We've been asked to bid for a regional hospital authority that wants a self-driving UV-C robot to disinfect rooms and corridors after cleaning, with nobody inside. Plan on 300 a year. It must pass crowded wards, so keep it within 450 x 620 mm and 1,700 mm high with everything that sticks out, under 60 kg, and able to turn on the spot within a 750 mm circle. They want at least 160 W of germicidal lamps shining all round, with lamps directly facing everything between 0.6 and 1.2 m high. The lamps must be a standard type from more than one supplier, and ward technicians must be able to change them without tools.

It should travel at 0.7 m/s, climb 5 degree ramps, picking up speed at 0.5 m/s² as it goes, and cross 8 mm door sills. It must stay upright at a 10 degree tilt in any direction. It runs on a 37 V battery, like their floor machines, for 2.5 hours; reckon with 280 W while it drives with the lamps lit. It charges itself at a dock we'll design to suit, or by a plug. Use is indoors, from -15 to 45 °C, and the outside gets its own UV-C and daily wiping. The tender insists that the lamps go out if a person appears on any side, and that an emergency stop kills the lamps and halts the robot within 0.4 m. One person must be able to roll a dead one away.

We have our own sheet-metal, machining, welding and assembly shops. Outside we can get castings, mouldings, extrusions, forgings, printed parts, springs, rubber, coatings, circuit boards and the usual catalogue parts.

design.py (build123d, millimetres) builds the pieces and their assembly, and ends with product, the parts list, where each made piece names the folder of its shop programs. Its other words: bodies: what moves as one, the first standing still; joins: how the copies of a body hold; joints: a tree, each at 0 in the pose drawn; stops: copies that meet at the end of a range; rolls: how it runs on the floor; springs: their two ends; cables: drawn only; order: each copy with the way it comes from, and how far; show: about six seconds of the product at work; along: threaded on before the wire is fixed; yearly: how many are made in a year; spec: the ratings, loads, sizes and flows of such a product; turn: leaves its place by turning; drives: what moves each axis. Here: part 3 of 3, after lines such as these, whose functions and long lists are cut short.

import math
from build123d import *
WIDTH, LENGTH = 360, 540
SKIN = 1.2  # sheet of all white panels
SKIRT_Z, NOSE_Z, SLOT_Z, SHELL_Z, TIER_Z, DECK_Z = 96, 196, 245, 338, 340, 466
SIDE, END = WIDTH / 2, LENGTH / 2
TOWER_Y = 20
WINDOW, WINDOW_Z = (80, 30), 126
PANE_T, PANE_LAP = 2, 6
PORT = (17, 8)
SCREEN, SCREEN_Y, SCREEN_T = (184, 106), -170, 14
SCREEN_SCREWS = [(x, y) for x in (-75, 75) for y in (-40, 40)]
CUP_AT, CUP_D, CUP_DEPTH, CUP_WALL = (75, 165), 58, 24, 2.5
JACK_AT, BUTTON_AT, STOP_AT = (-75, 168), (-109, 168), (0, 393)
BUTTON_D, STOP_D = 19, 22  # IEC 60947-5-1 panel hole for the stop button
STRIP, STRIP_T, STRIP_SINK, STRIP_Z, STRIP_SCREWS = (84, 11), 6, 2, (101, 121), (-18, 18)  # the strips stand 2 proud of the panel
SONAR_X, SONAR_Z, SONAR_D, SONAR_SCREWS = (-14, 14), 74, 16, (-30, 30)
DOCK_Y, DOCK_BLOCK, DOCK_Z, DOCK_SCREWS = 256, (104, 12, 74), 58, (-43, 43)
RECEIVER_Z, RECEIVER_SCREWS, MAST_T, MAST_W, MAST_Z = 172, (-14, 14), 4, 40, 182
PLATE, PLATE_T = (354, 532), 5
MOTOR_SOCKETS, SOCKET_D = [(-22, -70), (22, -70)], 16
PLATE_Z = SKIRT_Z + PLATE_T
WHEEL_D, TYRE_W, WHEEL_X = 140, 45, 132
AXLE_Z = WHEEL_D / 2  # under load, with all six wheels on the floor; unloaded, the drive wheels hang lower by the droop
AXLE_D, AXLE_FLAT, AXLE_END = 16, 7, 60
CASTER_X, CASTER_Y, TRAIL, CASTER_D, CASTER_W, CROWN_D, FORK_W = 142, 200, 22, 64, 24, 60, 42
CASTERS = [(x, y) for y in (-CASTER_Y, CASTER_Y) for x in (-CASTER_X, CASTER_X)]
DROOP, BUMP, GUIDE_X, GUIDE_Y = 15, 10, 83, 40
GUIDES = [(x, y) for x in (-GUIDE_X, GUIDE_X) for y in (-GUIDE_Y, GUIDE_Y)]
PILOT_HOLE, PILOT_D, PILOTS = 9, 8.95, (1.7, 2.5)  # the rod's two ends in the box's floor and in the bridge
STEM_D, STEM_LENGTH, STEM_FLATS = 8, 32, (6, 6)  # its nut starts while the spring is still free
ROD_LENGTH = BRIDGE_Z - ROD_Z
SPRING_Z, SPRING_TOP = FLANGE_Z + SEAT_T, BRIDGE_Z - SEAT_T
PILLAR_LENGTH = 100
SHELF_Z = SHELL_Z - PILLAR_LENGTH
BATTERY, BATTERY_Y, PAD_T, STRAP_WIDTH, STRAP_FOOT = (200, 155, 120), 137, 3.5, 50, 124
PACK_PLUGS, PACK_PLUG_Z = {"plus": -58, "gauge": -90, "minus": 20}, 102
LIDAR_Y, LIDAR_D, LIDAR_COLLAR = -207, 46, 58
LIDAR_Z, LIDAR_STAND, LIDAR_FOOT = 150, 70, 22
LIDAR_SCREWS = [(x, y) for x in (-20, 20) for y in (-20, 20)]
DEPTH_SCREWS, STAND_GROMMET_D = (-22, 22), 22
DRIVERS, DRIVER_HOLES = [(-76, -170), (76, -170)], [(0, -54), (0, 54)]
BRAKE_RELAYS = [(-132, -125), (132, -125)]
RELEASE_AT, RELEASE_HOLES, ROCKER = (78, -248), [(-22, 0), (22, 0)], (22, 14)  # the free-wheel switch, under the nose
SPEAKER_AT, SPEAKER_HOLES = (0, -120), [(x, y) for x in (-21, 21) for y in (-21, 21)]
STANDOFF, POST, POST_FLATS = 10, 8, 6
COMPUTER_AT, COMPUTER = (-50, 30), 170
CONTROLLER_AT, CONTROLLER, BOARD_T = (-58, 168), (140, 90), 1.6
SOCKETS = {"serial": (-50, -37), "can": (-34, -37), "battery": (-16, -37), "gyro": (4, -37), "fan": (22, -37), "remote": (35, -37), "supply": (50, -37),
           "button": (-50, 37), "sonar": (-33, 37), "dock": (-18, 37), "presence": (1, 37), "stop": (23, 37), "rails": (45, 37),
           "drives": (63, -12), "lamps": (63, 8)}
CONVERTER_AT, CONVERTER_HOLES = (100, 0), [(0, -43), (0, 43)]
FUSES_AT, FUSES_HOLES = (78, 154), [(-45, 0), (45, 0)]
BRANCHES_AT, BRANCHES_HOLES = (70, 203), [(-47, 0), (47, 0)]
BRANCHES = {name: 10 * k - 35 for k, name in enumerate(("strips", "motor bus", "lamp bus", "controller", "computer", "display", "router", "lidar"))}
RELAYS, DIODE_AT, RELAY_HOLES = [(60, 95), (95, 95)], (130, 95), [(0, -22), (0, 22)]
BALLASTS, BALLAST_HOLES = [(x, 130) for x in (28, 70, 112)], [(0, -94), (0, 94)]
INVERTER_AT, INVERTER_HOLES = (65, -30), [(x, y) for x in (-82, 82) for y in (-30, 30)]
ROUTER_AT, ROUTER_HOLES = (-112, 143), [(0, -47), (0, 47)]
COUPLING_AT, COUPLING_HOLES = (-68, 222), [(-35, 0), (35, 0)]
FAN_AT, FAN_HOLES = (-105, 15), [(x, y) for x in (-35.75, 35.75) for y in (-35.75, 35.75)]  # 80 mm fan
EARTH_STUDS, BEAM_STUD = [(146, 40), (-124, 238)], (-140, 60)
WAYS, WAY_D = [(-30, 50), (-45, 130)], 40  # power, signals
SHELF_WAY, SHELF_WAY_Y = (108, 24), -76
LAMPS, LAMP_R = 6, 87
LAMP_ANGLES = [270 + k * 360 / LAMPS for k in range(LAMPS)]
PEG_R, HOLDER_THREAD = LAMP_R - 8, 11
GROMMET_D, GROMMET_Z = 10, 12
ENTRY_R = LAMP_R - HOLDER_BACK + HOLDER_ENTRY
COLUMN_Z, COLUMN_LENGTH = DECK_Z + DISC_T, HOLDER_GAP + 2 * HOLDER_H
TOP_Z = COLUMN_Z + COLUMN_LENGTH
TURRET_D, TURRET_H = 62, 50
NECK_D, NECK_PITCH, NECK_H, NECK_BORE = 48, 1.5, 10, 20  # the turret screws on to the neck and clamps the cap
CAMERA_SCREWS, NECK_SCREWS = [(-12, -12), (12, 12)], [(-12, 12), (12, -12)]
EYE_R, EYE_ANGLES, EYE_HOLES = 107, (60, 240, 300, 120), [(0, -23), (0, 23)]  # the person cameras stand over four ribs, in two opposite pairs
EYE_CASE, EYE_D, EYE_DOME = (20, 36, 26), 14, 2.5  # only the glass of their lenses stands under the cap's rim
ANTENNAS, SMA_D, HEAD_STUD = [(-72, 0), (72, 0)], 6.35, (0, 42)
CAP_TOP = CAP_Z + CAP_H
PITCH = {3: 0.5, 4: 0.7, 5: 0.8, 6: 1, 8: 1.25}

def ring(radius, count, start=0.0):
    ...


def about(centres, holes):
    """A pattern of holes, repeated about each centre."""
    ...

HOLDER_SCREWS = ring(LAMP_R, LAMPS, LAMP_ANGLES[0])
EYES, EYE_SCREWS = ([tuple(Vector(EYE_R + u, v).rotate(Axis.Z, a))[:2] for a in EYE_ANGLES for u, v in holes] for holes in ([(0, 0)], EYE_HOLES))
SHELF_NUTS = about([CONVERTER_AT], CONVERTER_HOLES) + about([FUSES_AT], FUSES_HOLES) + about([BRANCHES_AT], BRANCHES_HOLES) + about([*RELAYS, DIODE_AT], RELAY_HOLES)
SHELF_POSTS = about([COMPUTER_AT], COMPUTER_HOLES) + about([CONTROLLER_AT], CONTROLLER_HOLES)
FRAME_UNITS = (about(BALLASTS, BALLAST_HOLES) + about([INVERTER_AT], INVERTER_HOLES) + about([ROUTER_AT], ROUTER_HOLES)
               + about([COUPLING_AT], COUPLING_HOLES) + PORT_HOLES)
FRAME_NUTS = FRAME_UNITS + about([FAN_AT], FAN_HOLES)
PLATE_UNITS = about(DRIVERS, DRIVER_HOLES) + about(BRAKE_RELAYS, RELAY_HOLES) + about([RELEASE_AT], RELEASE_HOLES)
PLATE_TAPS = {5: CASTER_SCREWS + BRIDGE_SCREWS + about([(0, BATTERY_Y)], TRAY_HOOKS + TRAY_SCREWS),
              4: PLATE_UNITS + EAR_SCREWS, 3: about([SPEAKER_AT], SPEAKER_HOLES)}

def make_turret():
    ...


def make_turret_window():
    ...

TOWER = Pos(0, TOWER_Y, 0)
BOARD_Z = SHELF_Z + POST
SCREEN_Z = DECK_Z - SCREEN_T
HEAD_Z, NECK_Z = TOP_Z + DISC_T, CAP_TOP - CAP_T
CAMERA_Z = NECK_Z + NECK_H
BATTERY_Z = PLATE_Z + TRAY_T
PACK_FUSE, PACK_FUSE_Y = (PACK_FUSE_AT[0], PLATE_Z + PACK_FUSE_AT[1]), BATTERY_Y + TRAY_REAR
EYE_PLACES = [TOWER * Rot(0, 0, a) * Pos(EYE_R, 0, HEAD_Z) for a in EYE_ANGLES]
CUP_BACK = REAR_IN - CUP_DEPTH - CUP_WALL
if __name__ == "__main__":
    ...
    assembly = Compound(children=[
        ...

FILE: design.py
        Pos(0, TOWER_Y, CAP_TOP) * make_turret(),  # Turret-1
        Pos(0, TOWER_Y, CAP_TOP + TURRET_H - PANE_T) * make_turret_window(),  # Turret window-1
    ])


# ================================================================ Wiring

def lead(d, colour, *points, start="frame"):
    """A cable along straight runs between the points, bent round each corner at a little over three diameters."""
    points = [Vector(*p) for p in points]
    ways = [(b - a).normalized() for a, b in zip(points, points[1:])]
    path = [(points[0], ways[0])]
    for corner, before, after in zip(points[1:], ways, ways[1:]):
        back = 3.3 * d * math.tan(math.radians(before.get_angle(after)) / 2)
        path += [(corner - before * back, before), (corner + after * back, after)]
    path.append((points[-1], ways[-1]))
    return {"d": d, "finish": colour + " rubber",
            "through": [[start if k == 0 else "frame", [round(v, 2) for v in p], [round(v, 3) for v in w]] for k, (p, w) in enumerate(path)]}


def arch(d, colour, a, b, z, *between):
    """A cable that rises from one upright plug to the height z, and comes down into another."""
    return lead(d, colour, a, (*a[:2], z), *between, (*b[:2], z), b)


def through(d, colour, a, near, way, far, b, *between):
    """A cable from a plug on the shelf that passes upright through the top frame or the shelf at the point way, and comes down into a plug beyond."""
    return lead(d, colour, a, above(a, near), above(way, near), above(way, far), *between, above(b, far), b)


def from_rear(d, colour, a, y, z, b):
    """A cable that leaves a part on the rear wall level, rises behind the shelf at y, and comes down into a plug on it."""
    return lead(d, colour, a, (a[0], y, a[2]), (a[0], y, z), above(b, z), b)


def down_column(d, colour, points, b, z=417):
    """A cable that runs down the column from its last point, aft under the tower beam's flange, and down into a plug behind a rear opening."""
    return lead(d, colour, *points, above(points[-1], 444), (b[0], TOWER_Y + 84, z), above(b, z), b)


def plug(at, u, v, z):
    return (at[0] + u, at[1] + v, z)


def above(point, z):
    return (*point[:2], z)


def beside(point, u, v):
    return plug(point, u, v, point[2])


BOARD = {name: plug(CONTROLLER_AT, u, v, BOARD_Z + BOARD_T) for name, (u, v) in SOCKETS.items()}
FUSE = {name: plug(FUSES_AT, u, -20, SHELF_Z + 32) for name, u in {"precharge": -30, "motors": -6, "lamps": 18, "converter": 30}.items()}
BUS = [plug(FUSES_AT, u, 20, SHELF_Z + 32) for u in (19, 25, 31)]
RELAY = [{name: plug(at, u, v, SHELF_Z + 36) for name, (u, v) in {"in": (8, 8), "out": (6, -9), "coil": (-9, -1), "sense": (-7, 9)}.items()} for at in RELAYS]
DIODE = {name: plug(DIODE_AT, u, v, SHELF_Z + 28) for name, (u, v) in
         {"strip plus": (-8, 9), "strip minus": (0, 9), "socket": (8, 9), "sense": (-8, -9), "plus": (0, -9), "minus": (8, -9)}.items()}
UNFUSED, FUSED = ({name: plug(BRANCHES_AT, u, v, SHELF_Z + 32) for name, u in BRANCHES.items()} for v in (12, -12))
PC = {name: plug(COMPUTER_AT, u, v, BOARD_Z + BOARD_T + 16) for name, (u, v) in
      {"lidar": (48, -72), "depth": (30, -72), "camera": (12, -72), "router": (-6, -72), "power": (75, -20), "serial": (75, 55)}.items()}
ROUTER = {name: plug(ROUTER_AT, u, v, TIER_Z + 32) for name, (u, v) in
          {"computer": (15, -28), "power": (-5, -28), "display": (15, 28), "Wi-Fi": (-4, 28), "4G": (-18, 28)}.items()}
DISPLAY = {name: plug((0, SCREEN_Y), u, v, SCREEN_Z - STANDOFF - 12) for name, (u, v) in
           {"network": (-40, 5), "speaker": (40, 16), "power": (40, 4), "screen": (40, -12), "port": (0, -28)}.items()}
BASE_ROW, TOWER_ROW = ({name: plug(COUPLING_AT, 22.5 - 7.5 * k, v, TIER_Z + 28) for k, name in enumerate(("stop", "A", "B", "speaker", "camera", "power", "port"))} for v in (-8, 8))
INVERTER = {name: plug(INVERTER_AT, -62, v, TIER_Z + 58) for name, v in {"plus": -14, "minus": 0, "remote": 14}.items()}
MAINS = [plug(INVERTER_AT, 62, v, TIER_Z + 58) for v in (-24, -8, 8, 24)]
DRIVER = [{name: plug(at, u, v, PLATE_Z + 36) for name, (u, v) in {"motor": (0, 35), "power": (0, 5), "left": (-15, -30), "right": (15, -30)}.items()} for at in DRIVERS]

SWITCH = [(CUP_AT[0] + u, CUP_BACK - 8, CUP_AT[1] + 18) for u in (-15, -5, 5, 15)]
PACK = {name: (x, BATTERY_Y + BATTERY[1] / 2 + 4, BATTERY_Z + PACK_PLUG_Z) for name, x in PACK_PLUGS.items()}
HOLDER = {name: plug((PACK_FUSE[0], PACK_FUSE_Y), u, v, PACK_FUSE[1] + 15) for name, (u, v) in {"battery": (-13, 16), "switch": (-3, 16), "charge": (13, 8)}.items()}
TIER_EARTH, HEAD_EARTH = plug((0, TOWER_Y), *BEAM_STUD, DECK_Z - SKIN - 12), plug((0, TOWER_Y), *HEAD_STUD, TOP_Z + 12)
POWER_WAY, SIGNAL_WAY = (about([at], ring(12, 6)) for at in WAYS)


def lamp_lead(k, upper):
    """From a holder through conduit and grommet, down the inside of the column, to its ballast; insulated with PTFE, which bears the light."""
    out, z = Vector(1, 0, 0).rotate(Axis.Z, LAMP_ANGLES[k]), TOP_Z - GROMMET_Z if upper else COLUMN_Z + GROMMET_Z
    ballast, pair = ((1, 1), (2, 1), (2, -1), (1, -1), (0, 1), (0, -1))[k]
    start, drop = (above(tuple(TOWER.position + out * r), z) for r in (ENTRY_R, 32 if upper else 42))
    return {**down_column(4, "white", [start, drop], plug(BALLASTS[ballast], pair * (4 if upper else 12), 76, TIER_Z + 36), 414), "finish": "white plastic"}


def motor_leads(k):
    """Three phases, Hall sensors and encoder: in a slack bow from the axle to the socket, then by way of the brake relay to the driver.
    Two phases loop from the relay's plug through the free-wheel switch before they reach its contacts."""
    s, socket, relay = 2 * k - 1, MOTOR_SOCKETS[k], above(BRAKE_RELAYS[k], PLATE_Z + 36)
    return [lead(7, "black", (s * (AXLE_END + 2), 0, AXLE_Z), (socket[0], 0, AXLE_Z), plug(socket, 0, 18, AXLE_Z + 2), start=SIDE_NAMES[k] + " carrier"),
            arch(7, "black", above(socket, SKIRT_Z + 14), beside(relay, -4 * s, 8), 162, (s * 30, -118, 162)),
            arch(7, "black", beside(relay, -4 * s, -10), DRIVER[k]["motor"], 162),
            arch(6, "black", beside(relay, 9 * s, -10), plug(RELEASE_AT, 8 * s, 0, PLATE_Z + 34), 165, (relay[0] + 9 * s, RELEASE_AT[1], 165)),
            through(3, "blue", beside(BOARD["drives"], 0, 5 * k - 5), 303 + 7 * k, (s * 29, -83), 190, beside(relay, 9 * s, 0), (s * 42, -108, 190))]


def driver_lead(k, plus):
    """The plus core comes from the motor relay, the return from the fuse block's negative bus."""
    s, source = 2 * k - 1, beside(RELAY[0]["out"], 6 * k - 6, 0) if plus else BUS[k]
    x, top, low, u = (36, 315 - 15 * k, 174, -6) if plus else (44, 331 - 6 * k, 184, 6)
    return through(4, "red" if plus else "black", source, top, (s * x, SHELF_WAY_Y), low, beside(DRIVER[k]["power"], s * u, 0))


def person_leads(channel):
    """One channel's lead down the column from its first camera, and the link across to the opposite one."""
    first, second = EYE_PLACES[2 * channel:2 * channel + 2]
    socket, other, link, drop = (tuple((place * Pos(u, v, EYE_CASE[2] + 8)).position) for place, u, v in ((first, 0, -7), (second, 0, -7), (first, 0, 7), (first, 10 - EYE_R, -7)))
    return [down_column(4, "grey", [socket, above(socket, HEAD_Z + 48), above(drop, HEAD_Z + 48)], TOWER_ROW["AB"[channel]], 411 - 15 * channel), arch(4, "grey", link, other, HEAD_Z + 53 + 5 * channel)]


SIDE_NAMES = ("left", "right")
CASTER_NAMES = [f"{row} {side} caster" for row in ("front", "rear") for side in SIDE_NAMES]

# Rails
#   37 V, 25 A peak: battery (its own protection and thermistor) -> fuse 30 A on its tray -> two-pole main switch -> fuse block, on 4 mm2
#     fuse 20 A -> motor relay -> both drivers (2.5 mm2) -> brake relays -> hub motors (5 A rated and 12 A peak in the phases); the drivers read the motors' Hall sensors and encoders
#     fuse 10 A -> lamp relay -> inverter (2.5 mm2, 6.2 A); fuse 5 A -> converter; all return to the fuse block's negative bus
#     fuse 2 A -> controller, which fills the drivers' and the inverter's capacitors through 47 ohm (0.9 A) before it closes a relay;
#       the taps behind both relays run on 2.5 mm2 to the branch fuses, 2 A each, and only from there on thin leads to the controller
#   42 V, 3 A: strips and charging socket -> charge diode -> fuse 5 A -> battery, on its side of the main switch: it charges when off or flat, and strips and socket are never live from within
#   12 V, 10 A: converter -> branch fuses (1.5 mm2): 5 A -> computer (1 mm2; it feeds top and depth camera by USB); 2 A each (0.5 mm2) -> lidar, router, display board;
#     3 A (0.75 mm2) -> controller (relay coils, person cameras and fan, 1.3 A)
#   220 V, 1 A: inverter -> three ballasts -> six lamps, two cores to each holder
#     earth: inverter -> stud on the top frame; a second stud -> stud on the tower beam, whose screws bond the column through masked faces -> stud on the top plate
#   5 V and 3.3 V: the controller's regulators -> gyro, ultrasonic sensor, dock receiver
# Signals: controller -> drivers and battery gauge (charge, current, temperature) by CAN, -> computer by RS-232; computer -> router -> display board by Ethernet
#   The gauge's port is isolated from the cells and fed from within the pack: its lead's ground is a reference only, and the main switch's minus pole is the one return
#   The controller reads the voltage on the strips (through a branch fuse of 2 A), and behind both relays: it knows when it has docked, and locks out if a contact has stuck
# Power button: one pole starts the converter by its remote input, and the controller holds it on; the other asks for a shut-down, after which the controller lets go.
#   The computer starts when its supply comes
# Stop buttons, front and rear: two closed contacts each, one in each of two channels, in series with the other button's. A feeds the motor relay's coil, B those of the brake relays; either alone takes the drivers off the motors.
#   Pressed, or without power, drives and lamps are cut, and the brake relays fall back and short each motor's phases: the robot stops from 0.8 m/s in about 0.25 m.
#   There is no holding brake: on a slope of 5 degrees it then creeps at about 0.2 m/s
# Free-wheel switch: opens two phases of each motor, so that a dead robot is wheeled away with about 15 N; until it is closed again the motors can't be driven
# People: four cameras know a person by shape, so the robot's own travel doesn't trip them. Each has a contact that is closed while it runs and sees nobody.
#   Behind the stop buttons, each channel runs in a lead of its own through one opposite pair, which sees all round. A feeds the lamp relay's coil, B the inverter's remote input.
#   The controller lights the lamps again only on a new command
# Self-test: the controller reads both channels behind the buttons and behind the cameras, and opens each feed in turn for 0.5 ms, ten times a second: a short to 12 V
#   or to the other channel shows at once, and a stuck button contact as soon as the channels differ. Two switched supplies each feed one camera of either pair;
#   before a task each is cut in turn, which proves all four contacts. Any fault locks drives and lamps out
# The tower's leads are plugged in through the two rear openings after it is screwed down: at the ballasts, the router, an earth stud and the tower connector
# A cable of several cores is drawn as one, and ties, ring terminals, service loops and the frame grommets' slit membranes are left out
cables = [
    # Battery, fuses and relays
    lead(4.5, "red", PACK["plus"], above(HOLDER["battery"], PACK["plus"][2]), HOLDER["battery"]),
    arch(4.5, "red", HOLDER["switch"], SWITCH[1], 214),
    lead(4.5, "black", PACK["minus"], (PACK["minus"][0], SWITCH[0][1], PACK["minus"][2]), above(SWITCH[0], PACK["minus"][2]), SWITCH[0]),
    *[arch(4.5, colour, a, plug(FUSES_AT, u, 20, SHELF_Z + 32), 290) for colour, a, u in zip(("red", "black"), SWITCH[2:], (0, 12))],
    from_rear(3, "grey", PACK["gauge"], 230, 282, BOARD["battery"]),
    *[arch(4, "red", FUSE[name], RELAY[k]["in"], 289) for k, name in enumerate(("motors", "lamps"))],
    arch(5, "red", FUSE["converter"], plug(CONVERTER_AT, 22, -15, SHELF_Z + 38), 298),
    *[arch(4, "red", RELAY[k]["sense"], UNFUSED[name], 293 - 3 * k) for k, name in enumerate(("motor bus", "lamp bus"))],
    arch(3, "red", DIODE["sense"], UNFUSED["strips"], 281),
    *[arch(2.5, "orange", beside(BOARD["rails"], 8 - 4 * k, 0), end, z)
      for k, (end, z) in enumerate(((FUSE["precharge"], 279), (FUSED["motor bus"], 280), (FUSED["lamp bus"], 287), (FUSED["strips"], 289)))],
    arch(3, "blue", beside(BOARD["drives"], 0, 5), RELAY[0]["coil"], 285),
    arch(3, "blue", beside(BOARD["lamps"], 0, 3), RELAY[1]["coil"], 305),
    # Charging
    *[from_rear(3, colour, (x, DOCK_Y - 1.6, z), 244, top, DIODE[name])
      for colour, x, z, top, name in (("red", STRIP_SCREWS[1], STRIP_Z[1], 304, "strip plus"), ("black", STRIP_SCREWS[0], STRIP_Z[0], 308, "strip minus"))],
    from_rear(4, "red", (JACK_AT[0], END - 13, JACK_AT[1]), 243, 313, DIODE["socket"]),
    arch(3, "red", DIODE["plus"], HOLDER["charge"], 319),
    arch(3, "black", DIODE["minus"], beside(SWITCH[0], 0, -8), 319),
    # Drives
    *[driver_lead(k, plus) for k in range(2) for plus in (True, False)],
    *[cable for k in range(2) for cable in motor_leads(k)],
    through(3.5, "green", BOARD["can"], 318, (-21, -82), 174, DRIVER[0]["left"], (-40, -150, 174)),
    lead(3.5, "green", DRIVER[0]["right"], above(DRIVER[0]["right"], 156), (-50, -160, 156), (50, -160, 156), above(DRIVER[1]["left"], 156), DRIVER[1]["left"]),
    # 12 V
    arch(3, "grey", plug(CONVERTER_AT, 22, 15, SHELF_Z + 38), BOARD["remote"], 294),
    arch(5, "yellow", plug(CONVERTER_AT, -20, 24, SHELF_Z + 38), UNFUSED["display"], 316),
    arch(4, "yellow", FUSED["controller"], BOARD["supply"], 290),
    arch(4, "yellow", FUSED["computer"], PC["power"], 326),
    lead(4, "yellow", FUSED["lidar"], above(FUSED["lidar"], 332), (21, -80, 332), (21, -80, 184), (16, -150, 184), (16, LIDAR_Y + 30, 184)),
    through(4, "yellow", FUSED["router"], 299, POWER_WAY[4], 388, ROUTER["power"]),
    through(4, "yellow", FUSED["display"], 298, POWER_WAY[3], 396, BASE_ROW["power"], (-80, 110, 396)),
    lead(3, "grey", BOARD["fan"], above(BOARD["fan"], 300), above(SIGNAL_WAY[5], 320), above(SIGNAL_WAY[5], 356), (FAN_AT[0] + 30, 80, 356), (FAN_AT[0] + 30, FAN_AT[1] + 40, 356)),
    # Sensors and signals of the base
    from_rear(3, "grey", (BUTTON_AT[0], END - 28, BUTTON_AT[1]), 229, 276, BOARD["button"]),
    from_rear(3, "grey", (-8, DOCK_Y - 10, SONAR_Z), 228, 272, BOARD["sonar"]),
    from_rear(3, "grey", (0, DOCK_Y + MAST_T, RECEIVER_Z), 244, 262, BOARD["dock"]),
    lead(3, "grey", (0, 0, PLATE_Z + 21), (0, 0, 200), (6, -69, 200), (6, -69, 324), above(BOARD["gyro"], 324), BOARD["gyro"]),
    arch(3, "grey", BOARD["serial"], PC["serial"], 278),
    lead(5, "blue", (0, LIDAR_Y + 30, 174), (0, -82, 174), (0, -82, 286), above(PC["lidar"], 286), PC["lidar"]),
    lead(4, "black", (0, LIDAR_Y - LIDAR_STAND / 2, WINDOW_Z), (0, -150, WINDOW_Z), (-12, -80, WINDOW_Z + 10), (-12, -80, 284), above(PC["depth"], 284), PC["depth"]),
    # From the shelf to the top frame
    through(4, "blue", PC["router"], 298, SIGNAL_WAY[4], 388, ROUTER["computer"]),
    through(4, "black", PC["camera"], 288, SIGNAL_WAY[3], 390, BASE_ROW["camera"]),
    through(4, "yellow", BOARD["stop"], 326, SIGNAL_WAY[0], 384, BASE_ROW["stop"]),
    through(4, "grey", beside(BOARD["presence"], -5, 0), 326, SIGNAL_WAY[1], 384, BASE_ROW["A"]),
    through(4, "grey", beside(BOARD["presence"], 5, 0), 321, WAYS[1], 390, BASE_ROW["B"]),
    lead(3, "grey", (*SPEAKER_AT, PLATE_Z + 18), (SPEAKER_AT[0] + 10, SPEAKER_AT[1], 146), (13, -78, 146), (13, -78, 329), (-70, 60, 329), (-70, 130, 310), above(SIGNAL_WAY[2], 310),
         above(SIGNAL_WAY[2], 384), above(BASE_ROW["speaker"], 384), BASE_ROW["speaker"]),
    arch(3, "black", (0, -252, TIER_Z + PORT[1]), BASE_ROW["port"], 380, (-74, -90, 380), (-74, 160, 380)),
    # 220 V
    through(4, "red", RELAY[1]["out"], 323, POWER_WAY[5], 414, INVERTER["plus"]),
    through(4, "black", BUS[2], 329, POWER_WAY[0], 414, INVERTER["minus"]),
    through(3, "blue", beside(BOARD["lamps"], 0, -3), 314, POWER_WAY[1], 420, INVERTER["remote"], (8, 40, 420)),
    *[arch(4.5, "brown", MAINS[k], plug(BALLASTS[k], 0, -76, TIER_Z + 36), 415) for k in range(3)],
    arch(3, "green", MAINS[3], (*EARTH_STUDS[0], SHELL_Z + 12), 412),
    # Tower
    lead(3, "green", (*EARTH_STUDS[1], SHELL_Z + 12), above(EARTH_STUDS[1], 408), above(TIER_EARTH, 408), TIER_EARTH),
    lead(3, "green", HEAD_EARTH, above(HEAD_EARTH, HEAD_Z + 30), (0, TOWER_Y + 12, HEAD_Z + 30), (0, TOWER_Y + 12, 441), above(TIER_EARTH, 441), TIER_EARTH),
    *[lamp_lead(k, upper) for k in range(LAMPS) for upper in (False, True)],
    down_column(4, "black", [(0, TOWER_Y, CAMERA_Z)], TOWER_ROW["camera"]),
    *person_leads(0), *person_leads(1),
    *[down_column(2, "black", [(x, TOWER_Y + y, HEAD_Z - 10), (x, TOWER_Y + y, TOP_Z - 40), (x / 4, TOWER_Y + y, TOP_Z - 140)], ROUTER[name]) for (x, y), name in zip(ANTENNAS, ("4G", "Wi-Fi"))],
    lead(4, "yellow", (0, END - 40, STOP_AT[1]), (0, END - 66, STOP_AT[1]), above(TOWER_ROW["stop"], STOP_AT[1]), TOWER_ROW["stop"]),
    # From the rear stop button to the front one, past the inverter's plug
    lead(4, "yellow", (0, END - 40, STOP_AT[1] + 6), (0, END - 66, STOP_AT[1] + 6), (-11, 184, STOP_AT[1] + 6), (-11, -85, STOP_AT[1] + 6), (0, -105, STOP_AT[1]), (0, 40 - END, STOP_AT[1])),
    *[arch(d, colour, DISPLAY[name], TOWER_ROW[name], 404, (TOWER_ROW[name][0], y, 404)) for d, colour, name, y in ((3, "grey", "speaker", -90), (4, "yellow", "power", -110), (3, "black", "port", -130))],
    arch(4, "blue", DISPLAY["network"], ROUTER["display"], 411, (ROUTER["display"][0], -100, 411)),
    lead(1, "orange", DISPLAY["screen"], above(DISPLAY["screen"], 422), (62, SCREEN_Y - 6, 422), (62, SCREEN_Y - 6, SCREEN_Z)),
]


# ================================================================ The product

def names(piece, count, first=1):
    return [f"{piece}-{k}" for k in range(first, first + count)]


def made(folder, material, finish, **more):
    return {"folder": folder, "material": material, "finish": finish, **more}


def bought(name, finish, material, grams, **more):
    return {"bought": name, "finish": finish, "material": material, "grams": grams, **more}


def threads(d, places, z0, z1, male=False, pitch=None):
    return [{"male": male, "d": d, "pitch": pitch or PITCH[d], "from": [x, y, z0], "to": [x, y, z1]} for x, y in places]


def put(what, way=(0, 0, 1), travel=40):
    return {"put": [what] if isinstance(what, str) else what, "from": list(way), "travel": travel}


def group(name, first, *steps):
    return {"group": name, "steps": [{"put": [first] if isinstance(first, str) else first}, *steps]}


def radial(k, length=1):
    return [round(v, 4) for v in Vector(length, 0, 0).rotate(Axis.Z, LAMP_ANGLES[k])]


WHITE, BLACK = "#f4f4f4 paint", "#1c1c1c paint"
DC01, S235, ALU_SHEET, ALU_BAR = "steel DC01", "mild steel S235", "aluminium 5052-H32", "aluminium 6061-T6"
MOTOR = "5.5 inch brushless hub motor 36 V 150 W, 4 N m rated, 12 N m peak, with Hall sensors, encoder and solid tyre"
CASTER = "swivel plate caster 64 mm, 50 kg"
BELOW, FRONT, REAR, AXIS = (0, 0, -1), (0, -1, 0), (0, 1, 0), [(0, 0)]
MOTOR_PARTS = [["Motor axle", "Motor stator", "Motor winding", "Motor encoder"], ["Motor rotor", "Motor magnets", "Motor cover", "Tyre"]]
STATORS, ROTORS = ([[f"{p}-{k + 1}" for p in parts] + names(rings, 2, 2 * k + 1) for k in range(2)] for parts, rings in zip(MOTOR_PARTS, ("Bearing inner ring", "Bearing outer ring")))
SCREWS = {"ISO7380 M3x6": ("Lidar", "Depth camera", "Board", "Hatch", "Cover", "Screen", "Display"), "ISO7380 M3x8": ("Gyro", "Speaker", "Ultrasonic", "Person camera", "Neck"),
          "ISO7380 M3x10": ("Receiver",), "ISO7380 M3x14": ("Strip terminal",), "ISO7380 M3x16": ("Top camera",),
          "ISO7380 M4x8": ("Shelf", "Frame", "Rear", "Spider"), "ISO7380 M4x10": ("Stand",),
          "ISO7380 M4x12": ("Upper holder",), "ISO7380 M4x16": ("Dock", "Lower holder"), "ISO7380 M4x35": ("Fan",), "ISO7380 M5x10": ("Shell",)}
LOCKED_SCREWS = {"ISO7380 M4x8": ("Driver",), "ISO4762 M4x10": ("Bush",), "ISO7380 M5x8": ("Bridge", "Tray"), "ISO7380 M5x16": ("Column",),
                 "ISO7380 M6x12": ("Rod", "Buffer", "Pillar"), "ISO4762 M5x10": ("Tier",), "ISO4762 M6x20": ("Clamp",)}
NUTS_AND_WASHERS = {"ISO4032 M3": ("Cup nut",), "ISO4032 M4": ("Earth nut", "Fuse nut"), "ISO4035 M8x1": ("Socket nut",),
                    "ISO7040 M5": ("Strap nut",), "ISO7040 M8": ("Stem nut",),
                    "ISO7089 M5": ("Caster washer", "Tier washer"), "ISO7089 M6": ("Rod washer",), "ISO7089 M8": ("Stem washer",)}
CLINCHED = [("Upright nut", "CLINCH M6", names("Upright", 4)), ("Stand nut", "CLINCH M4", ["Lidar stand-1"] * 4), ("Shelf nut", "CLINCH M4", ["Shelf-1"] * len(SHELF_NUTS)),
            ("Standoff nut", "CLINCH M3", ["Shelf-1"] * len(SHELF_POSTS)), ("Side nut", "CLINCH M5", ["Left side-1"] * 3 + ["Right side-1"] * 3),
            ("Rail nut", "CLINCH M5", ["Shell rail-1"] * 2 + ["Shell rail-2"] * 2), ("Hatch nut", "CLINCH M3", ["Rear panel-1"] * 4), ("Cup stud", "STUD M3x10", ["Rear panel-1"] * 2),
            ("Frame nut", "CLINCH M4", ["Top frame-1"] * len(FRAME_NUTS)), ("Earth stud", "STUD M4x12", ["Top frame-1"] * 2 + ["Tower beam-1", "Top plate-1"]),
            ("Tray standoff", "STANDOFF M3x10", ["Screen tray-1"] * 4), ("Cover nut", "CLINCH M3", ["Upper tier-1"] * 8), ("Person camera nut", "CLINCH M3", ["Top plate-1"] * len(EYE_SCREWS)),
            ("Spider nut", "CLINCH M4", ["Top plate-1"] * 3), ("Dock nut", "CLINCH M4", ["Dock bracket-1"] * 2),
            ("Ultrasonic nut", "CLINCH M3", ["Dock bracket-1"] * 2), ("Strap stud", "STUD M5x12", ["Battery tray-1"] * 4), ("Fuse stud", "STUD M4x10", ["Battery tray-1"] * 2),
            ("Rear nut", "CLINCH M4", ["Left side-1"] * 3 + ["Right side-1"] * 3)]
# Stitch welds on the frame; TIG seams, dressed flush, on the shell's outer edges; tacks on the vee's tabs and the wells; spot welds on rails and beam; studs shot on under the deck
WELDS = [*[("Base plate-1", p) for p in ("Drive box-1", "Dock bracket-1", *names("Upright", 4), *names("Mudguard", 2))],
         *[(side, p) for side in ("Left side-1", "Right side-1") for p in ("Brow-1", "Nose-1", "Slot floor-1")],
         ("Nose-1", "Slot floor-1"), ("Slot vee-1", "Slot floor-1"), ("Slot vee-1", "Brow-1"), ("Shell rail-1", "Left side-1"), ("Shell rail-2", "Right side-1"),
         *[("Upper tier-1", p) for p in ("Tower beam-1", *names("Screw well", 6), *names("Deck stud", 4))]]

product = {
    "name": "UV-C disinfection mobile robot",
    "yearly": 300,
    "pieces": {
        "Base plate": made("base_plate", S235, BLACK, threads=[t for d, places in PLATE_TAPS.items() for t in threads(d, places, 0, PLATE_T)]),
        "Drive box": made("drive_box", DC01, BLACK),
        "Wheel plate": made("wheel_plate", DC01, BLACK),
        "Dock bracket": made("dock_bracket", DC01, BLACK),
        "Upright": made("upright", DC01, BLACK),
        "Mudguard": made("mudguard", DC01, BLACK),
        "Guide rod": made("guide_rod", "hardened shaft steel", "steel", threads=threads(STEM_D, AXIS, ROD_LENGTH + STEM_LENGTH, ROD_LENGTH + PILOTS[1], True)),
        "Wheel carrier": made("wheel_carrier", ALU_BAR, "aluminium"),
        "Axle clamp": made("axle_clamp", S235, "zinc steel"),
        "Spring bridge": made("spring_bridge", S235, BLACK),
        "Spring": made("spring", "spring steel", "blackened steel"),
        "Spring seat": made("spring_seat", "acetal (POM)", "black plastic"),
        "Droop sleeve": made("droop_sleeve", "rubber NR", "black rubber"),
        "Battery tray": made("battery_tray", DC01, BLACK),
        "Battery strap": made("battery_strap", DC01, BLACK),
        "Battery pad": made("battery_pad", "foam", "dark grey plastic"),
        "Lidar stand": made("lidar_stand", DC01, BLACK),
        "Shelf": made("shelf", DC01, "zinc steel"),
        "Top frame": made("top_frame", DC01, BLACK),
        "Dock block": made("dock_block", "acetal (POM)", "black plastic"),
        "Charging strip": made("charging_strip", "phosphor bronze", "bronze"),
        **{name: made(name.lower().replace(" ", "_"), DC01, WHITE) for name in
           ("Left side", "Right side", "Brow", "Nose", "Slot floor", "Slot vee", "Rear panel", "Shell rail", "Hatch", "Upper tier", "Tower beam", "Screen tray", "Tier cover")},
        "Screw well": made("screw_well", S235, WHITE),
        "Screen gasket": made("screen_gasket", "foam", "black plastic"),
        "Dust filter": made("dust_filter", "foam", "dark grey plastic"),
        "Nose window": made("nose_window", "acrylic", "#111111 plastic"),
        "Rear window": made("rear_window", "acrylic", "#111111 plastic"),
        "Switch cup": made("switch_cup", "PA12", "light grey plastic"),
        "Column": made("column", "aluminium 6063-T6", "#e4e4e6 paint", inside="aluminium"),  # only the ribs' faces are coated; the channels stay bare to reflect the UV-C
        "Foot plate": made("foot_plate", ALU_SHEET, WHITE),
        "Top plate": made("top_plate", ALU_SHEET, WHITE),
        "Cap spider": made("cap_spider", ALU_SHEET, "aluminium"),
        "Lead conduit": made("lead_conduit", "PTFE", "black plastic"),
        "Cap": made("cap", "ASA", WHITE),  # the paint keeps the UV-C off the plastic
        "Turret neck": made("turret_neck", ALU_BAR, "aluminium", threads=threads(NECK_D, AXIS, 0, NECK_H, True, NECK_PITCH)),
        "Turret": made("turret", ALU_BAR, WHITE, threads=threads(NECK_D, AXIS, 0, NECK_H, False, NECK_PITCH)),
        "Turret window": made("turret_window", "acrylic", "clear"),
        "Controller board": made("controller_board", "FR4", "green plastic"),
        "Motor axle": bought(MOTOR, "steel", "steel C45", 160),
        "Motor stator": bought(MOTOR, "steel", "electrical steel M400-50A", 670),
        "Motor winding": bought(MOTOR, "copper", "copper", 330),
        "Motor encoder": bought(MOTOR, "green plastic", "FR4", 10),
        "Motor magnets": bought(MOTOR, "blackened steel", S235, 320),
        "Motor rotor": bought(MOTOR, BLACK, "aluminium A380", 260),
        "Motor cover": bought(MOTOR, BLACK, "aluminium A380", 120),
        "Bearing inner ring": bought(MOTOR, "steel", "bearing steel 100Cr6", 14),
        "Bearing outer ring": bought(MOTOR, "steel", "bearing steel 100Cr6", 26),
        "Tyre": bought(MOTOR, "black rubber", "rubber NR", 260),
        "Caster plate": bought(CASTER, BLACK, DC01, 160),
        "Caster fork": bought(CASTER, BLACK, DC01, 190),
        "Caster wheel": bought(CASTER, "#202020 plastic", "PA6", 80),
        "Guide bush": bought("linear ball bushing LMH12LUU, sealed and greased", "steel", "bearing steel 100Cr6", 90),
        "Bump buffer": bought("rubber buffer 25 x 50, M6 female", "black rubber", "rubber NR", 35, threads=threads(6, AXIS, 0, -11)),
        "Battery": bought("lithium-ion battery 37 V 20.8 Ah with protection board, thermistor and CAN gauge, its CAN port galvanically isolated", "#2a62c0 plastic", "PVC", 7500),
        "Motor driver": bought("hub motor servo driver 24 to 48 V, 15 A, CAN", "#30343a paint", ALU_BAR, 300),
        "Battery fuse holder": bought("twin blade fuse holder 58 V, with fuses 30 A and 5 A", "#3a3a3a plastic", "PBT-GF30 V0", 45),
        "Charge diode": bought("ideal diode module with two inputs and a sense output, 60 V 10 A", "aluminium", ALU_BAR, 40),
        "Converter": bought("DC-DC converter 36 V to 12 V 10 A with remote input", "aluminium", "aluminium A380", 280),
        "Fuse block": bought("blade fuse block, 6 fuses, 58 V 60 A, with negative bus", "#3a3a3a plastic", "PBT-GF30 V0", 150),
        "Branch fuse block": bought("mini blade fuse block, 8 separate ways, 58 V, with negative bus; fuses 5 A, 3 A and six of 2 A", "#3a3a3a plastic", "PBT-GF30 V0", 90),
        "Relay": bought("power relay 48 V DC 40 A, coil 12 V 1.8 W", "black plastic", "PBT-GF30 V0", 45),
        "Brake relay": bought("power relay with three changeover contacts 16 A, coil 12 V 1.2 W", "black plastic", "PBT-GF30 V0", 60),
        "Motor socket": bought("sealed panel socket M16 for a motor's phases and sensors, 15 A", "black plastic", "PA6-GF30", 20, threads=threads(SOCKET_D, AXIS, 0, 14, True, 1)),
        "Motor socket nut": bought("panel nut M16 x 1", "steel", "brass C360", 3, threads=threads(SOCKET_D, AXIS, 0, 3, False, 1)),
        "Tower connector": bought("latching connector pair, 30 poles, 5 A, with a mounting foot", "#3a3a3a plastic", "PBT-GF30 V0", 40),
        "Inverter": bought("sine inverter 36 V to 220 V 300 W with remote input and earth-leakage trip", "#b8bcc4 paint", ALU_BAR, 850),
        "Ballast": bought("electronic ballast 220 V for 2 x 30 W T8", "#dcdcd4 paint", DC01, 220),
        "Computer": bought("mini-ITX computer 12 V 25 W with heat sink and drive", "#1f5c3a plastic", "FR4", 600),
        "Display board": bought("Android display board 12 V 4 W", "#1f5c3a plastic", "FR4", 70),
        "Touchscreen": bought("7 inch touchscreen 1024 x 600, 3 W", "#08080c plastic", "ABS", 260, threads=threads(3, SCREEN_SCREWS, 0, 7)),
        "Service port": bought("micro USB panel socket", "black plastic", "PBT-GF30", 8),
        "Router": bought("4G and Wi-Fi router 12 V 4 W", "#30343a paint", DC01, 190),
        "Antenna": bought("stub antenna for 4G and Wi-Fi, with an SMA bulkhead", "black plastic", "ABS", 10, threads=threads(SMA_D, AXIS, 0, -10, True, 0.7)),
        "Antenna nut": bought("SMA nut 1/4-36", "brass", "brass C360", 0.5, threads=threads(SMA_D, AXIS, 0, 2, False, 0.7)),
        "Person camera": bought("person detection camera 12 V 1.2 W, fisheye 190 degrees, 8 m, with infrared light and a relay contact", "aluminium", ALU_BAR, 50),
        "Gyro": bought("gyro module 5 V", "#b03020 plastic", "ABS", 20),
        "Speaker": bought("speaker 4 ohm 3 W, 50 mm", "blackened steel", DC01, 50),
        "Fan": bought("fan 80 x 25, 12 V 2 W", "black plastic", "PBT-GF30", 80),
        "Fan guard": bought("wire finger guard for an 80 mm fan", "zinc steel", S235, 15),
        "Lidar": bought("lidar scanner 270 degrees, 20 m, 12 V 3 W", "#101010 plastic", "PC", 200, threads=threads(3, LIDAR_SCREWS, 0, 6)),
        "Depth camera": bought("USB depth camera 2 W", "black plastic", "ABS", 70, threads=threads(3, [(x, 0) for x in DEPTH_SCREWS], 0, 6)),
        "Top camera": bought("USB positioning camera 5 MP 1 W", "black plastic", "ABS", 40, threads=threads(3, CAMERA_SCREWS, 0, 6)),
        "Ultrasonic sensor": bought("ultrasonic range sensor 5 V", "#c8c8c8 plastic", "ABS", 20),
        "Dock receiver": bought("infrared dock receiver module 5 V", "black plastic", "ABS", 6, threads=threads(3, [(x, 0) for x in RECEIVER_SCREWS], 0, 6)),
        "UV lamp": bought("germicidal UV-C lamp tube T8 30 W, G13", "#62f2ff plastic", "glass", 135),
        "Lamp holder": bought("G13 twist-lock lamp holder with spring contacts and a rear lead entry", "#e8e8ec plastic", "PBT-GF30 V0", 16, threads=threads(4, AXIS, 0, HOLDER_THREAD)),
        "Grommet": bought("rubber grommet 6 x 10", "black rubber", "rubber EPDM", 1),
        "Stand grommet": bought("rubber grommet 18 x 22", "black rubber", "rubber EPDM", 2),
        **{f"{use} grommet": bought("rubber grommet 36 x 40", "black rubber", "rubber EPDM", 3) for use in ("Frame", "Head")},
        **{f"{use} edge trim": bought(f"rubber edge trim, {length} long", "black rubber", "rubber EPDM", grams) for use, length, grams in (("Shelf", 245, 4), ("Duct", 325, 9))},
        "Hole plug": bought("oval rubber blanking plug 12 x 17.5", "black rubber", "rubber EPDM", 1),
        "Emergency stop button": bought("emergency stop button 22 mm, latching, two positively opening closed contacts, 5 A", "#d02018 plastic", "PA6", 45, threads=threads(STOP_D, AXIS, 0, -14, True, 1)),
        "Main switch": bought("rotary main switch, two poles, 48 V 32 A", "#c02820 plastic", "PA6", 70, threads=threads(STOP_D, AXIS, 0, 10, True, 1)),
        "Free-wheel switch": bought("rocker switch, four poles, 48 V 16 A, with a screw flange", "black plastic", "PA6", 40),
        "Power button": bought("push button 19 mm, two poles, 2 A", "stainless steel", "stainless steel 304", 20, threads=threads(BUTTON_D, AXIS, 0, -12, True, 1)),
        "Panel nut": bought("panel nut M22 x 1", "black plastic", "PA6-GF30", 2, threads=threads(STOP_D, AXIS, 0, 4, False, 1)),
        "Button nut": bought("panel nut M19 x 1", "steel", "brass C360", 3, threads=threads(BUTTON_D, AXIS, 0, 3, False, 1)),
        "Charging socket": {"bought": "JACK 5.5x2.1"},
        "Dock spacer": bought("round spacer 4.5 x 6 x 8", "zinc steel", S235, 1),
        "Terminal spacer": bought("round spacer 3.2 x 4.5 x 10", "brass", "brass C360", 0.7),
        "Shelf standoff": bought("hexagon spacer M3 x 8, male and female", "brass", "brass C360", 2, threads=threads(3, AXIS, 0, -6, True) + threads(3, AXIS, POST, POST - 6)),
        "Deck nut": bought("serrated flange nut M4, DIN 6923", "zinc steel", "cold-heading steel C10C", 1.5, threads=threads(4, AXIS, 0, 4.6)),
        "Locating pin": bought("self-clinching pilot pin 5 x 12", "stainless steel", "stainless steel 303", 2),
        "Deck stud": bought("weld stud M4 x 10, ISO 13918", "steel", S235, 1, threads=threads(4, AXIS, 1, 10, True)),
        "Shoulder screw, thread lock": bought("low-head shoulder screw M5, shoulder 7 x 2", "stainless steel", "stainless steel 303", 4, threads=threads(5, AXIS, 0, -PLATE_T, True)),
        "Pillar": bought("hexagon spacer M6 x 100, male and female", "zinc steel", "free-cutting steel 11SMnPb30", 112,
                         threads=threads(6, AXIS, 0, -10, True) + threads(6, AXIS, PILLAR_LENGTH, PILLAR_LENGTH - 14)),
        "Wheel plate screw, thread lock": {"bought": "ISO7380 M4x8", "finish": "blackened steel"},
        "Caster screw, thread lock": {"bought": "ISO7380 M5x8", "finish": "blackened steel"},
        **{f"{use} screw": {"bought": size} for size, uses in SCREWS.items() for use in uses},
        **{f"{use} screw, thread lock": {"bought": size} for size, uses in LOCKED_SCREWS.items() for use in uses},
        **{name: {"bought": size} for size, uses in NUTS_AND_WASHERS.items() for name in uses},
        **{name: {"bought": size} for name, size, hosts in CLINCHED},
    },
    "bodies": {
        "frame": ["Base plate-1"],
        **{f"{side} carrier": [f"Wheel carrier-{k + 1}", f"Axle clamp-{k + 1}", *names("Guide bush", 2, 2 * k + 1), *names("Spring seat", 2, 2 * k + 1), *STATORS[k],
                               *names("Bush screw, thread lock", 4, 4 * k + 1), *names("Clamp screw, thread lock", 4, 4 * k + 1)]
           for k, side in enumerate(SIDE_NAMES)},
        **{f"{side} wheel": ROTORS[k] for k, side in enumerate(SIDE_NAMES)},
        **{f"{name} {part}": [f"Caster {part}-{k + 1}"] for k, name in enumerate(CASTER_NAMES) for part in ("fork", "wheel")},
    },
    "joins": [
        *[[a, b, "weld"] for a, b in WELDS],  # the tier's own four corners are welded too
        # Self-clinching nuts, studs and pins hold by the sheet that flows into their groove, not by a tight fit
        *[[f"{name}-{k + 1}", host, "press"] for name, size, hosts in CLINCHED for k, host in enumerate(hosts)],
        *[[name, "Top frame-1", "press"] for name in names("Locating pin", 2)],
        *[[f"Lead conduit-{k + 1}", f"Grommet-{k + 1}", "press"] for k in range(2 * LAMPS)],
        *[[f"Droop sleeve-{k}", f"Guide rod-{k}", "press"] for k in range(1, 5)],
        # Elastic adhesive tape, drawn without thickness
        *[[a, b, "glue"] for a, b in (("Nose window-1", "Nose-1"), ("Rear window-1", "Rear panel-1"), ("Dust filter-1", "Tier cover-1"), ("Dust filter-2", "Tier cover-2"),
                                      ("Screen gasket-1", "Touchscreen-1"), ("Battery pad-1", "Battery strap-1"), ("Turret window-1", "Turret-1"))],
        *[[name, "Upper tier-1", "snap"] for name in names("Hole plug", 6)],
        *[[name, "Column-1", "snap"] for name in names("Grommet", 2 * LAMPS)],
        *[[name, "Top frame-1", "snap"] for name in names("Frame grommet", len(WAYS))],
        *[[a, b, "snap"] for a, b in (("Stand grommet-1", "Lidar stand-1"), ("Head grommet-1", "Top plate-1"), ("Shelf edge trim-1", "Shelf-1"), ("Duct edge trim-1", "Tower beam-1"))],
    ],
    "joints": [
        # On a flat floor the wheels stand at 0; the droop is used in a dip, or while the casters are up on a sill
        *[{"name": f"{side} suspension", "type": "slide", "on": "frame", "moves": f"{side} carrier", "at": [s * GUIDE_X, 0, AXLE_Z], "axis": [0, 0, 1], "range": [-DROOP, BUMP]}
          for s, side in zip((-1, 1), SIDE_NAMES)],
        *[{"name": f"{side} wheel", "type": "hinge", "on": f"{side} carrier", "moves": f"{side} wheel", "at": [s * WHEEL_X, 0, AXLE_Z], "axis": [1, 0, 0]}
          for s, side in zip((-1, 1), SIDE_NAMES)],
        *[{"name": f"{name} swivel", "type": "hinge", "on": "frame", "moves": f"{name} fork", "at": [x, y, SKIRT_Z - 7], "axis": [0, 0, 1]} for name, (x, y) in zip(CASTER_NAMES, CASTERS)],
        *[{"name": f"{name} wheel", "type": "hinge", "on": f"{name} fork", "moves": f"{name} wheel", "at": [x, y - math.copysign(TRAIL, y), CASTER_D / 2], "axis": [1, 0, 0]}
          for name, (x, y) in zip(CASTER_NAMES, CASTERS)],
    ],
    "stops": [{"joint": f"{side} suspension", "at": at, "between": [f"Wheel carrier-{k + 1}", stop]}
              for k, side in enumerate(SIDE_NAMES) for at, stop in ((-DROOP, f"Droop sleeve-{2 * k + 1}"), (BUMP, f"Bump buffer-{k + 1}"))],
    "springs": [{"copy": f"Spring-{k + 1}", "from": [f"{SIDE_NAMES[k // 2]} carrier", [x, y, SPRING_Z]], "to": ["frame", [x, y, SPRING_TOP]]} for k, (x, y) in enumerate(GUIDES)],
    # Direct drive; the drivers limit the peak to 10 N m and hold the wheels electrically. Without them the brake relays short the phases
    "drives": [{"joint": f"{side} wheel", "by": [f"Motor stator-{k + 1}", f"Motor magnets-{k + 1}"], "rated": 4, "peak": 10, "speed": 655, "brake": False}
               for k, side in enumerate(SIDE_NAMES)],
    "rolls": {"along": [0, -1, 0], "wheels": [[f"{side} wheel", f"Tyre-{k + 1}"] for k, side in enumerate(SIDE_NAMES)]
              + [[f"{name} wheel", f"Caster wheel-{k + 1}"] for k, name in enumerate(CASTER_NAMES)]},
    "cables": cables,
    "order": [
        group("dock bracket", "Dock bracket-1", put(names("Dock nut", 2), FRONT), put(names("Ultrasonic nut", 2), REAR)),
        group("frame", "Base plate-1", put("Drive box-1", BELOW, 80), put("@dock bracket", BELOW, 50), put(names("Mudguard", 2)),
              *[step for k in range(1, 5) for step in (group(f"upright {k}", f"Upright-{k}", put(f"Upright nut-{k}", BELOW, 10)), put(f"@upright {k}"))]),
        {"put": ["@frame"]},
        {"put": names("Motor socket", 2), "path": [[0, 0, -16], [0, 22, 0], [0, 0, -80]]}, put(names("Motor socket nut", 2)), put(names("Shoulder screw, thread lock", 2)),
        # Off the floor the carriers lie on their droop stops, and the stem nuts draw the bridge down against the springs; here they go in at their loaded height
        # The rods' pilots stand in reamed holes of box and bridge; the bridge's own screws are tightened last
        put(names("Guide rod", 4), travel=200), put(names("Rod washer", 4), BELOW), put(names("Rod screw, thread lock", 4), BELOW), put(names("Droop sleeve", 4), travel=200),
        *[step for k, side in enumerate(SIDE_NAMES) for step in (
            group(f"{side} carrier", f"Wheel carrier-{k + 1}", put(names("Guide bush", 2, 2 * k + 1), travel=60), put(names("Bush screw, thread lock", 4, 4 * k + 1))),
            put(f"@{side} carrier", travel=200), put(STATORS[k] + ROTORS[k], BELOW, 150), put(f"Axle clamp-{k + 1}", BELOW, 70),
            put(names("Clamp screw, thread lock", 4, 4 * k + 1), BELOW, 70), put(f"Wheel plate-{k + 1}", (2 * k - 1, 0, 0), 50))],
        put(names("Wheel plate screw, thread lock", 4), BELOW, 70),
        put(names("Spring seat", 4), travel=100), put(names("Spring", 4), travel=100), put(names("Spring seat", 4, 5), travel=100),
        group("bridge", "Spring bridge-1", put(names("Bump buffer", 2), BELOW), put(names("Buffer screw, thread lock", 2)), put("Gyro-1", travel=80), put(names("Gyro screw", 2), travel=80)),
        put("@bridge", travel=150), put(names("Stem washer", 4)), put(names("Stem nut", 4)), put(names("Bridge screw, thread lock", 4), travel=90),
        *[put([f"Caster {part}-{k}" for part in ("plate", "fork", "wheel")], BELOW, 110) for k in range(1, 5)],
        put(names("Caster washer", 16), BELOW, 110), put(names("Caster screw, thread lock", 16), BELOW, 110),

        put([*names("Motor driver", 2), *names("Brake relay", 2), "Free-wheel switch-1"]), put(names("Driver screw, thread lock", len(PLATE_UNITS))), put("Speaker-1"), put(names("Speaker screw", 4)),
        group("lidar", "Lidar stand-1", put(names("Stand nut", 4), travel=60), put("Stand grommet-1", REAR), put("Depth camera-1", FRONT), put(names("Depth camera screw", 2), REAR, 100),
              put("Lidar-1"), put(names("Lidar screw", 4), BELOW, 60)),
        put("@lidar", travel=100), put(names("Stand screw", 4), BELOW),
        group("shelf", "Shelf-1", put(names("Shelf nut", len(SHELF_NUTS)) + names("Standoff nut", len(SHELF_POSTS)), BELOW), put(names("Shelf standoff", len(SHELF_POSTS))), put("Shelf edge trim-1"),
              put(["Computer-1", "Controller board-1"]), put(names("Board screw", len(SHELF_POSTS))),
              put(["Converter-1", "Fuse block-1", "Branch fuse block-1", "Charge diode-1", *names("Relay", 2)]), put(names("Shelf screw", len(SHELF_NUTS)))),
        put("@shelf"), put(names("Pillar", 4), travel=60),
        # The battery comes out the same way: rear panel, dock block and two screws, all from behind or above
        group("battery", "Battery tray-1", put(names("Strap stud", 4), BELOW), put(names("Fuse stud", 2), FRONT), put("Battery-1", travel=150),
              group("strap", "Battery strap-1", put("Battery pad-1", BELOW, 130)), put("@strap", travel=150), put(names("Strap nut", 4), travel=130),
              put("Battery fuse holder-1", REAR), put(names("Fuse nut", 2), REAR)),
        put("@battery", REAR, 220), put(names("Tray screw, thread lock", 2)),
        group("dock", "Dock block-1", put(names("Charging strip", 2), REAR), put(names("Terminal spacer", 4), FRONT), put(names("Strip terminal screw", 4), FRONT),
              put("Dock receiver-1", REAR), put(names("Receiver screw", 2), FRONT)),
        put("@dock", REAR), put(names("Dock spacer", 2), REAR), put(names("Dock screw", 2), REAR), put("Ultrasonic sensor-1", FRONT), put(names("Ultrasonic screw", 2), FRONT),
        *[step for k, side in enumerate(SIDE_NAMES) for step in (
            group(f"{side} rail", f"Shell rail-{k + 1}", put(names("Rail nut", 2, 2 * k + 1))),
            group(f"{side} side", f"{side.title()} side-1", put(names("Side nut", 3, 3 * k + 1), BELOW, 20), put(names("Rear nut", 3, 3 * k + 1), FRONT, 20), put(f"@{side} rail", (1 - 2 * k, 0, 0))))],
        group("shell", "Slot floor-1", put("Slot vee-1"), put("Nose-1", FRONT), put("Brow-1"), put("@left side", (-1, 0, 0)), put("@right side", (1, 0, 0)),
              put("Nose window-1", REAR)),
        put("@shell", travel=320), put(names("Shell screw", 4), BELOW),
        group("top frame", "Top frame-1", put(names("Frame nut", len(FRAME_NUTS)), BELOW), put(names("Earth stud", 2) + names("Locating pin", 2), BELOW), put(names("Earth nut", 2)),
              put(names("Frame grommet", len(WAYS))), put([*names("Ballast", 3), "Inverter-1", "Router-1", "Tower connector-1", "Service port-1", "Fan-1"]),
              put(names("Frame screw", len(FRAME_UNITS)), travel=60), put("Fan guard-1"), put(names("Fan screw", 4))),
        put("@top frame"), put(names("Pillar screw, thread lock", 4), travel=70),
        group("rear panel", "Rear panel-1", put(names("Hatch nut", 4), FRONT), put(names("Cup stud", 2), REAR), put("Rear window-1", FRONT),
              put("Switch cup-1", FRONT), put(names("Cup nut", 2), FRONT), put("Main switch-1", FRONT), put("Panel nut-1", REAR),
              put(["Power button-1", "Charging socket-1"], REAR), put(["Button nut-1", "Socket nut-1"], FRONT)),
        put("@rear panel", REAR, 70), put(names("Rear screw", 6), REAR), put("Hatch-1", REAR), put(names("Hatch screw", 4), REAR),
        group("screen", "Screen tray-1", put(names("Tray standoff", 4)), put("Touchscreen-1"), put(names("Screen screw", 4), BELOW), put("Screen gasket-1"),
              put("Display board-1", BELOW), put(names("Display screw", 4), BELOW)),
        group("beam", "Tower beam-1", put("Earth stud-3")),
        # Each holder is wired on the bench and its conduit slid up the lead; the lead is fed through the grommet, and holder and conduit follow it straight in. Then the plates take the holders' pegs
        *[group(f"holder {k}", f"Lamp holder-{k}", put(f"Lead conduit-{k}", radial((k - 1) % LAMPS, -1), 30)) for k in range(1, 2 * LAMPS + 1)],
        group("column", "Column-1", *[put([f"Grommet-{k + 1}", f"Grommet-{k + 1 + LAMPS}"], radial(k), 50) for k in range(LAMPS)],
              *[put(f"@holder {k + 1}", radial(k % LAMPS), 50) for k in range(2 * LAMPS)]),
        group("top plate", "Top plate-1", put(["Earth stud-4", *names("Spider nut", 3), *names("Person camera nut", len(EYE_SCREWS))], BELOW), put(["Earth nut-4", "Head grommet-1"]),
              put(names("Antenna", 2)), put(names("Antenna nut", 2), BELOW)),
        group("spider", "Cap spider-1", put("Turret neck-1"), put(names("Neck screw", 2), BELOW, 100), put("Top camera-1"), put(names("Top camera screw", 2), BELOW, 100)),
        # The tower is built and wired on the bench, the camera's lead with it
        group("tower", "Upper tier-1", put(names("Cover nut", 8), FRONT, 20), put("@beam", BELOW, 140), put(names("Deck stud", 4), BELOW, 140),
              put(names("Screw well", 3), (1, 0, 0), 20), put(names("Screw well", 3, 4), (-1, 0, 0), 20), put("Earth nut-3", BELOW, 140), put("Foot plate-1"), put("Duct edge trim-1"),
              put("@column"), put(names("Column screw, thread lock", LAMPS), BELOW, 140), put(names("Lower holder screw", LAMPS), BELOW, 140),
              put("@top plate"), put(names("Column screw, thread lock", LAMPS, LAMPS + 1), travel=60), put(names("Upper holder screw", LAMPS), travel=60),
              put(names("Person camera", len(EYES))), put(names("Person camera screw", len(EYE_SCREWS)), travel=50), put("@spider", travel=60), put(names("Spider screw", 3)),
              put("@screen", BELOW, 140), put(names("Deck nut", 4), BELOW, 130), put("Emergency stop button-1", REAR, 50), put("Panel nut-2", FRONT, 50),
              put("Emergency stop button-2", FRONT, 50), put("Panel nut-3", REAR, 50)),
        put("@tower", travel=100), put(names("Tier washer", 6), travel=140), put(names("Tier screw, thread lock", 6), travel=140),
        put(names("Hole plug", 3), (-1, 0, 1), 20), put(names("Hole plug", 3, 4), (1, 0, 1), 20),
        *[step for k in (1, 2) for step in (group(f"cover {k}", f"Tier cover-{k}", put(f"Dust filter-{k}", FRONT)), put(f"@cover {k}", REAR))], put(names("Cover screw", 8), REAR),
        # With the cap off, a tube is turned a quarter and drawn straight out of its holders
        *[{"put": [f"UV lamp-{k + 1}"], "turn": {"at": [x, y + TOWER_Y, 0], "axis": [0, 0, 1], "angle": 90}, "path": [radial(k, 300)]} for k, (x, y) in enumerate(HOLDER_SCREWS)],
        put("Cap-1", travel=160), group("turret", "Turret-1", put("Turret window-1")), put("@turret", travel=60),
    ],
    "show": [
        {"light": True, "seconds": 0.5},
        {"move": {"roll": 150, "rear left caster swivel": 180, "rear right caster swivel": -180}, "seconds": 1},
        {"move": {"roll": 600}, "seconds": 1.5},
        {"move": {"left suspension": 6, "right suspension": 6}, "seconds": 0.3},
        {"move": {"left suspension": 0, "right suspension": 0}, "seconds": 0.3},
        {"move": {"roll": 450, "front left caster swivel": 180, "front right caster swivel": -180, "rear left caster swivel": 0, "rear right caster swivel": 0}, "seconds": 1},
        {"move": {"roll": 0}, "seconds": 1.5},
    ],
    "spec": {"size": [WIDTH, LENGTH, CAP_TOP + TURRET_H], "grams": 52000, "volts": 37, "watts": 280, "run_hours": 2.5, "use": "indoor", "celsius": [-15, 45]},
}
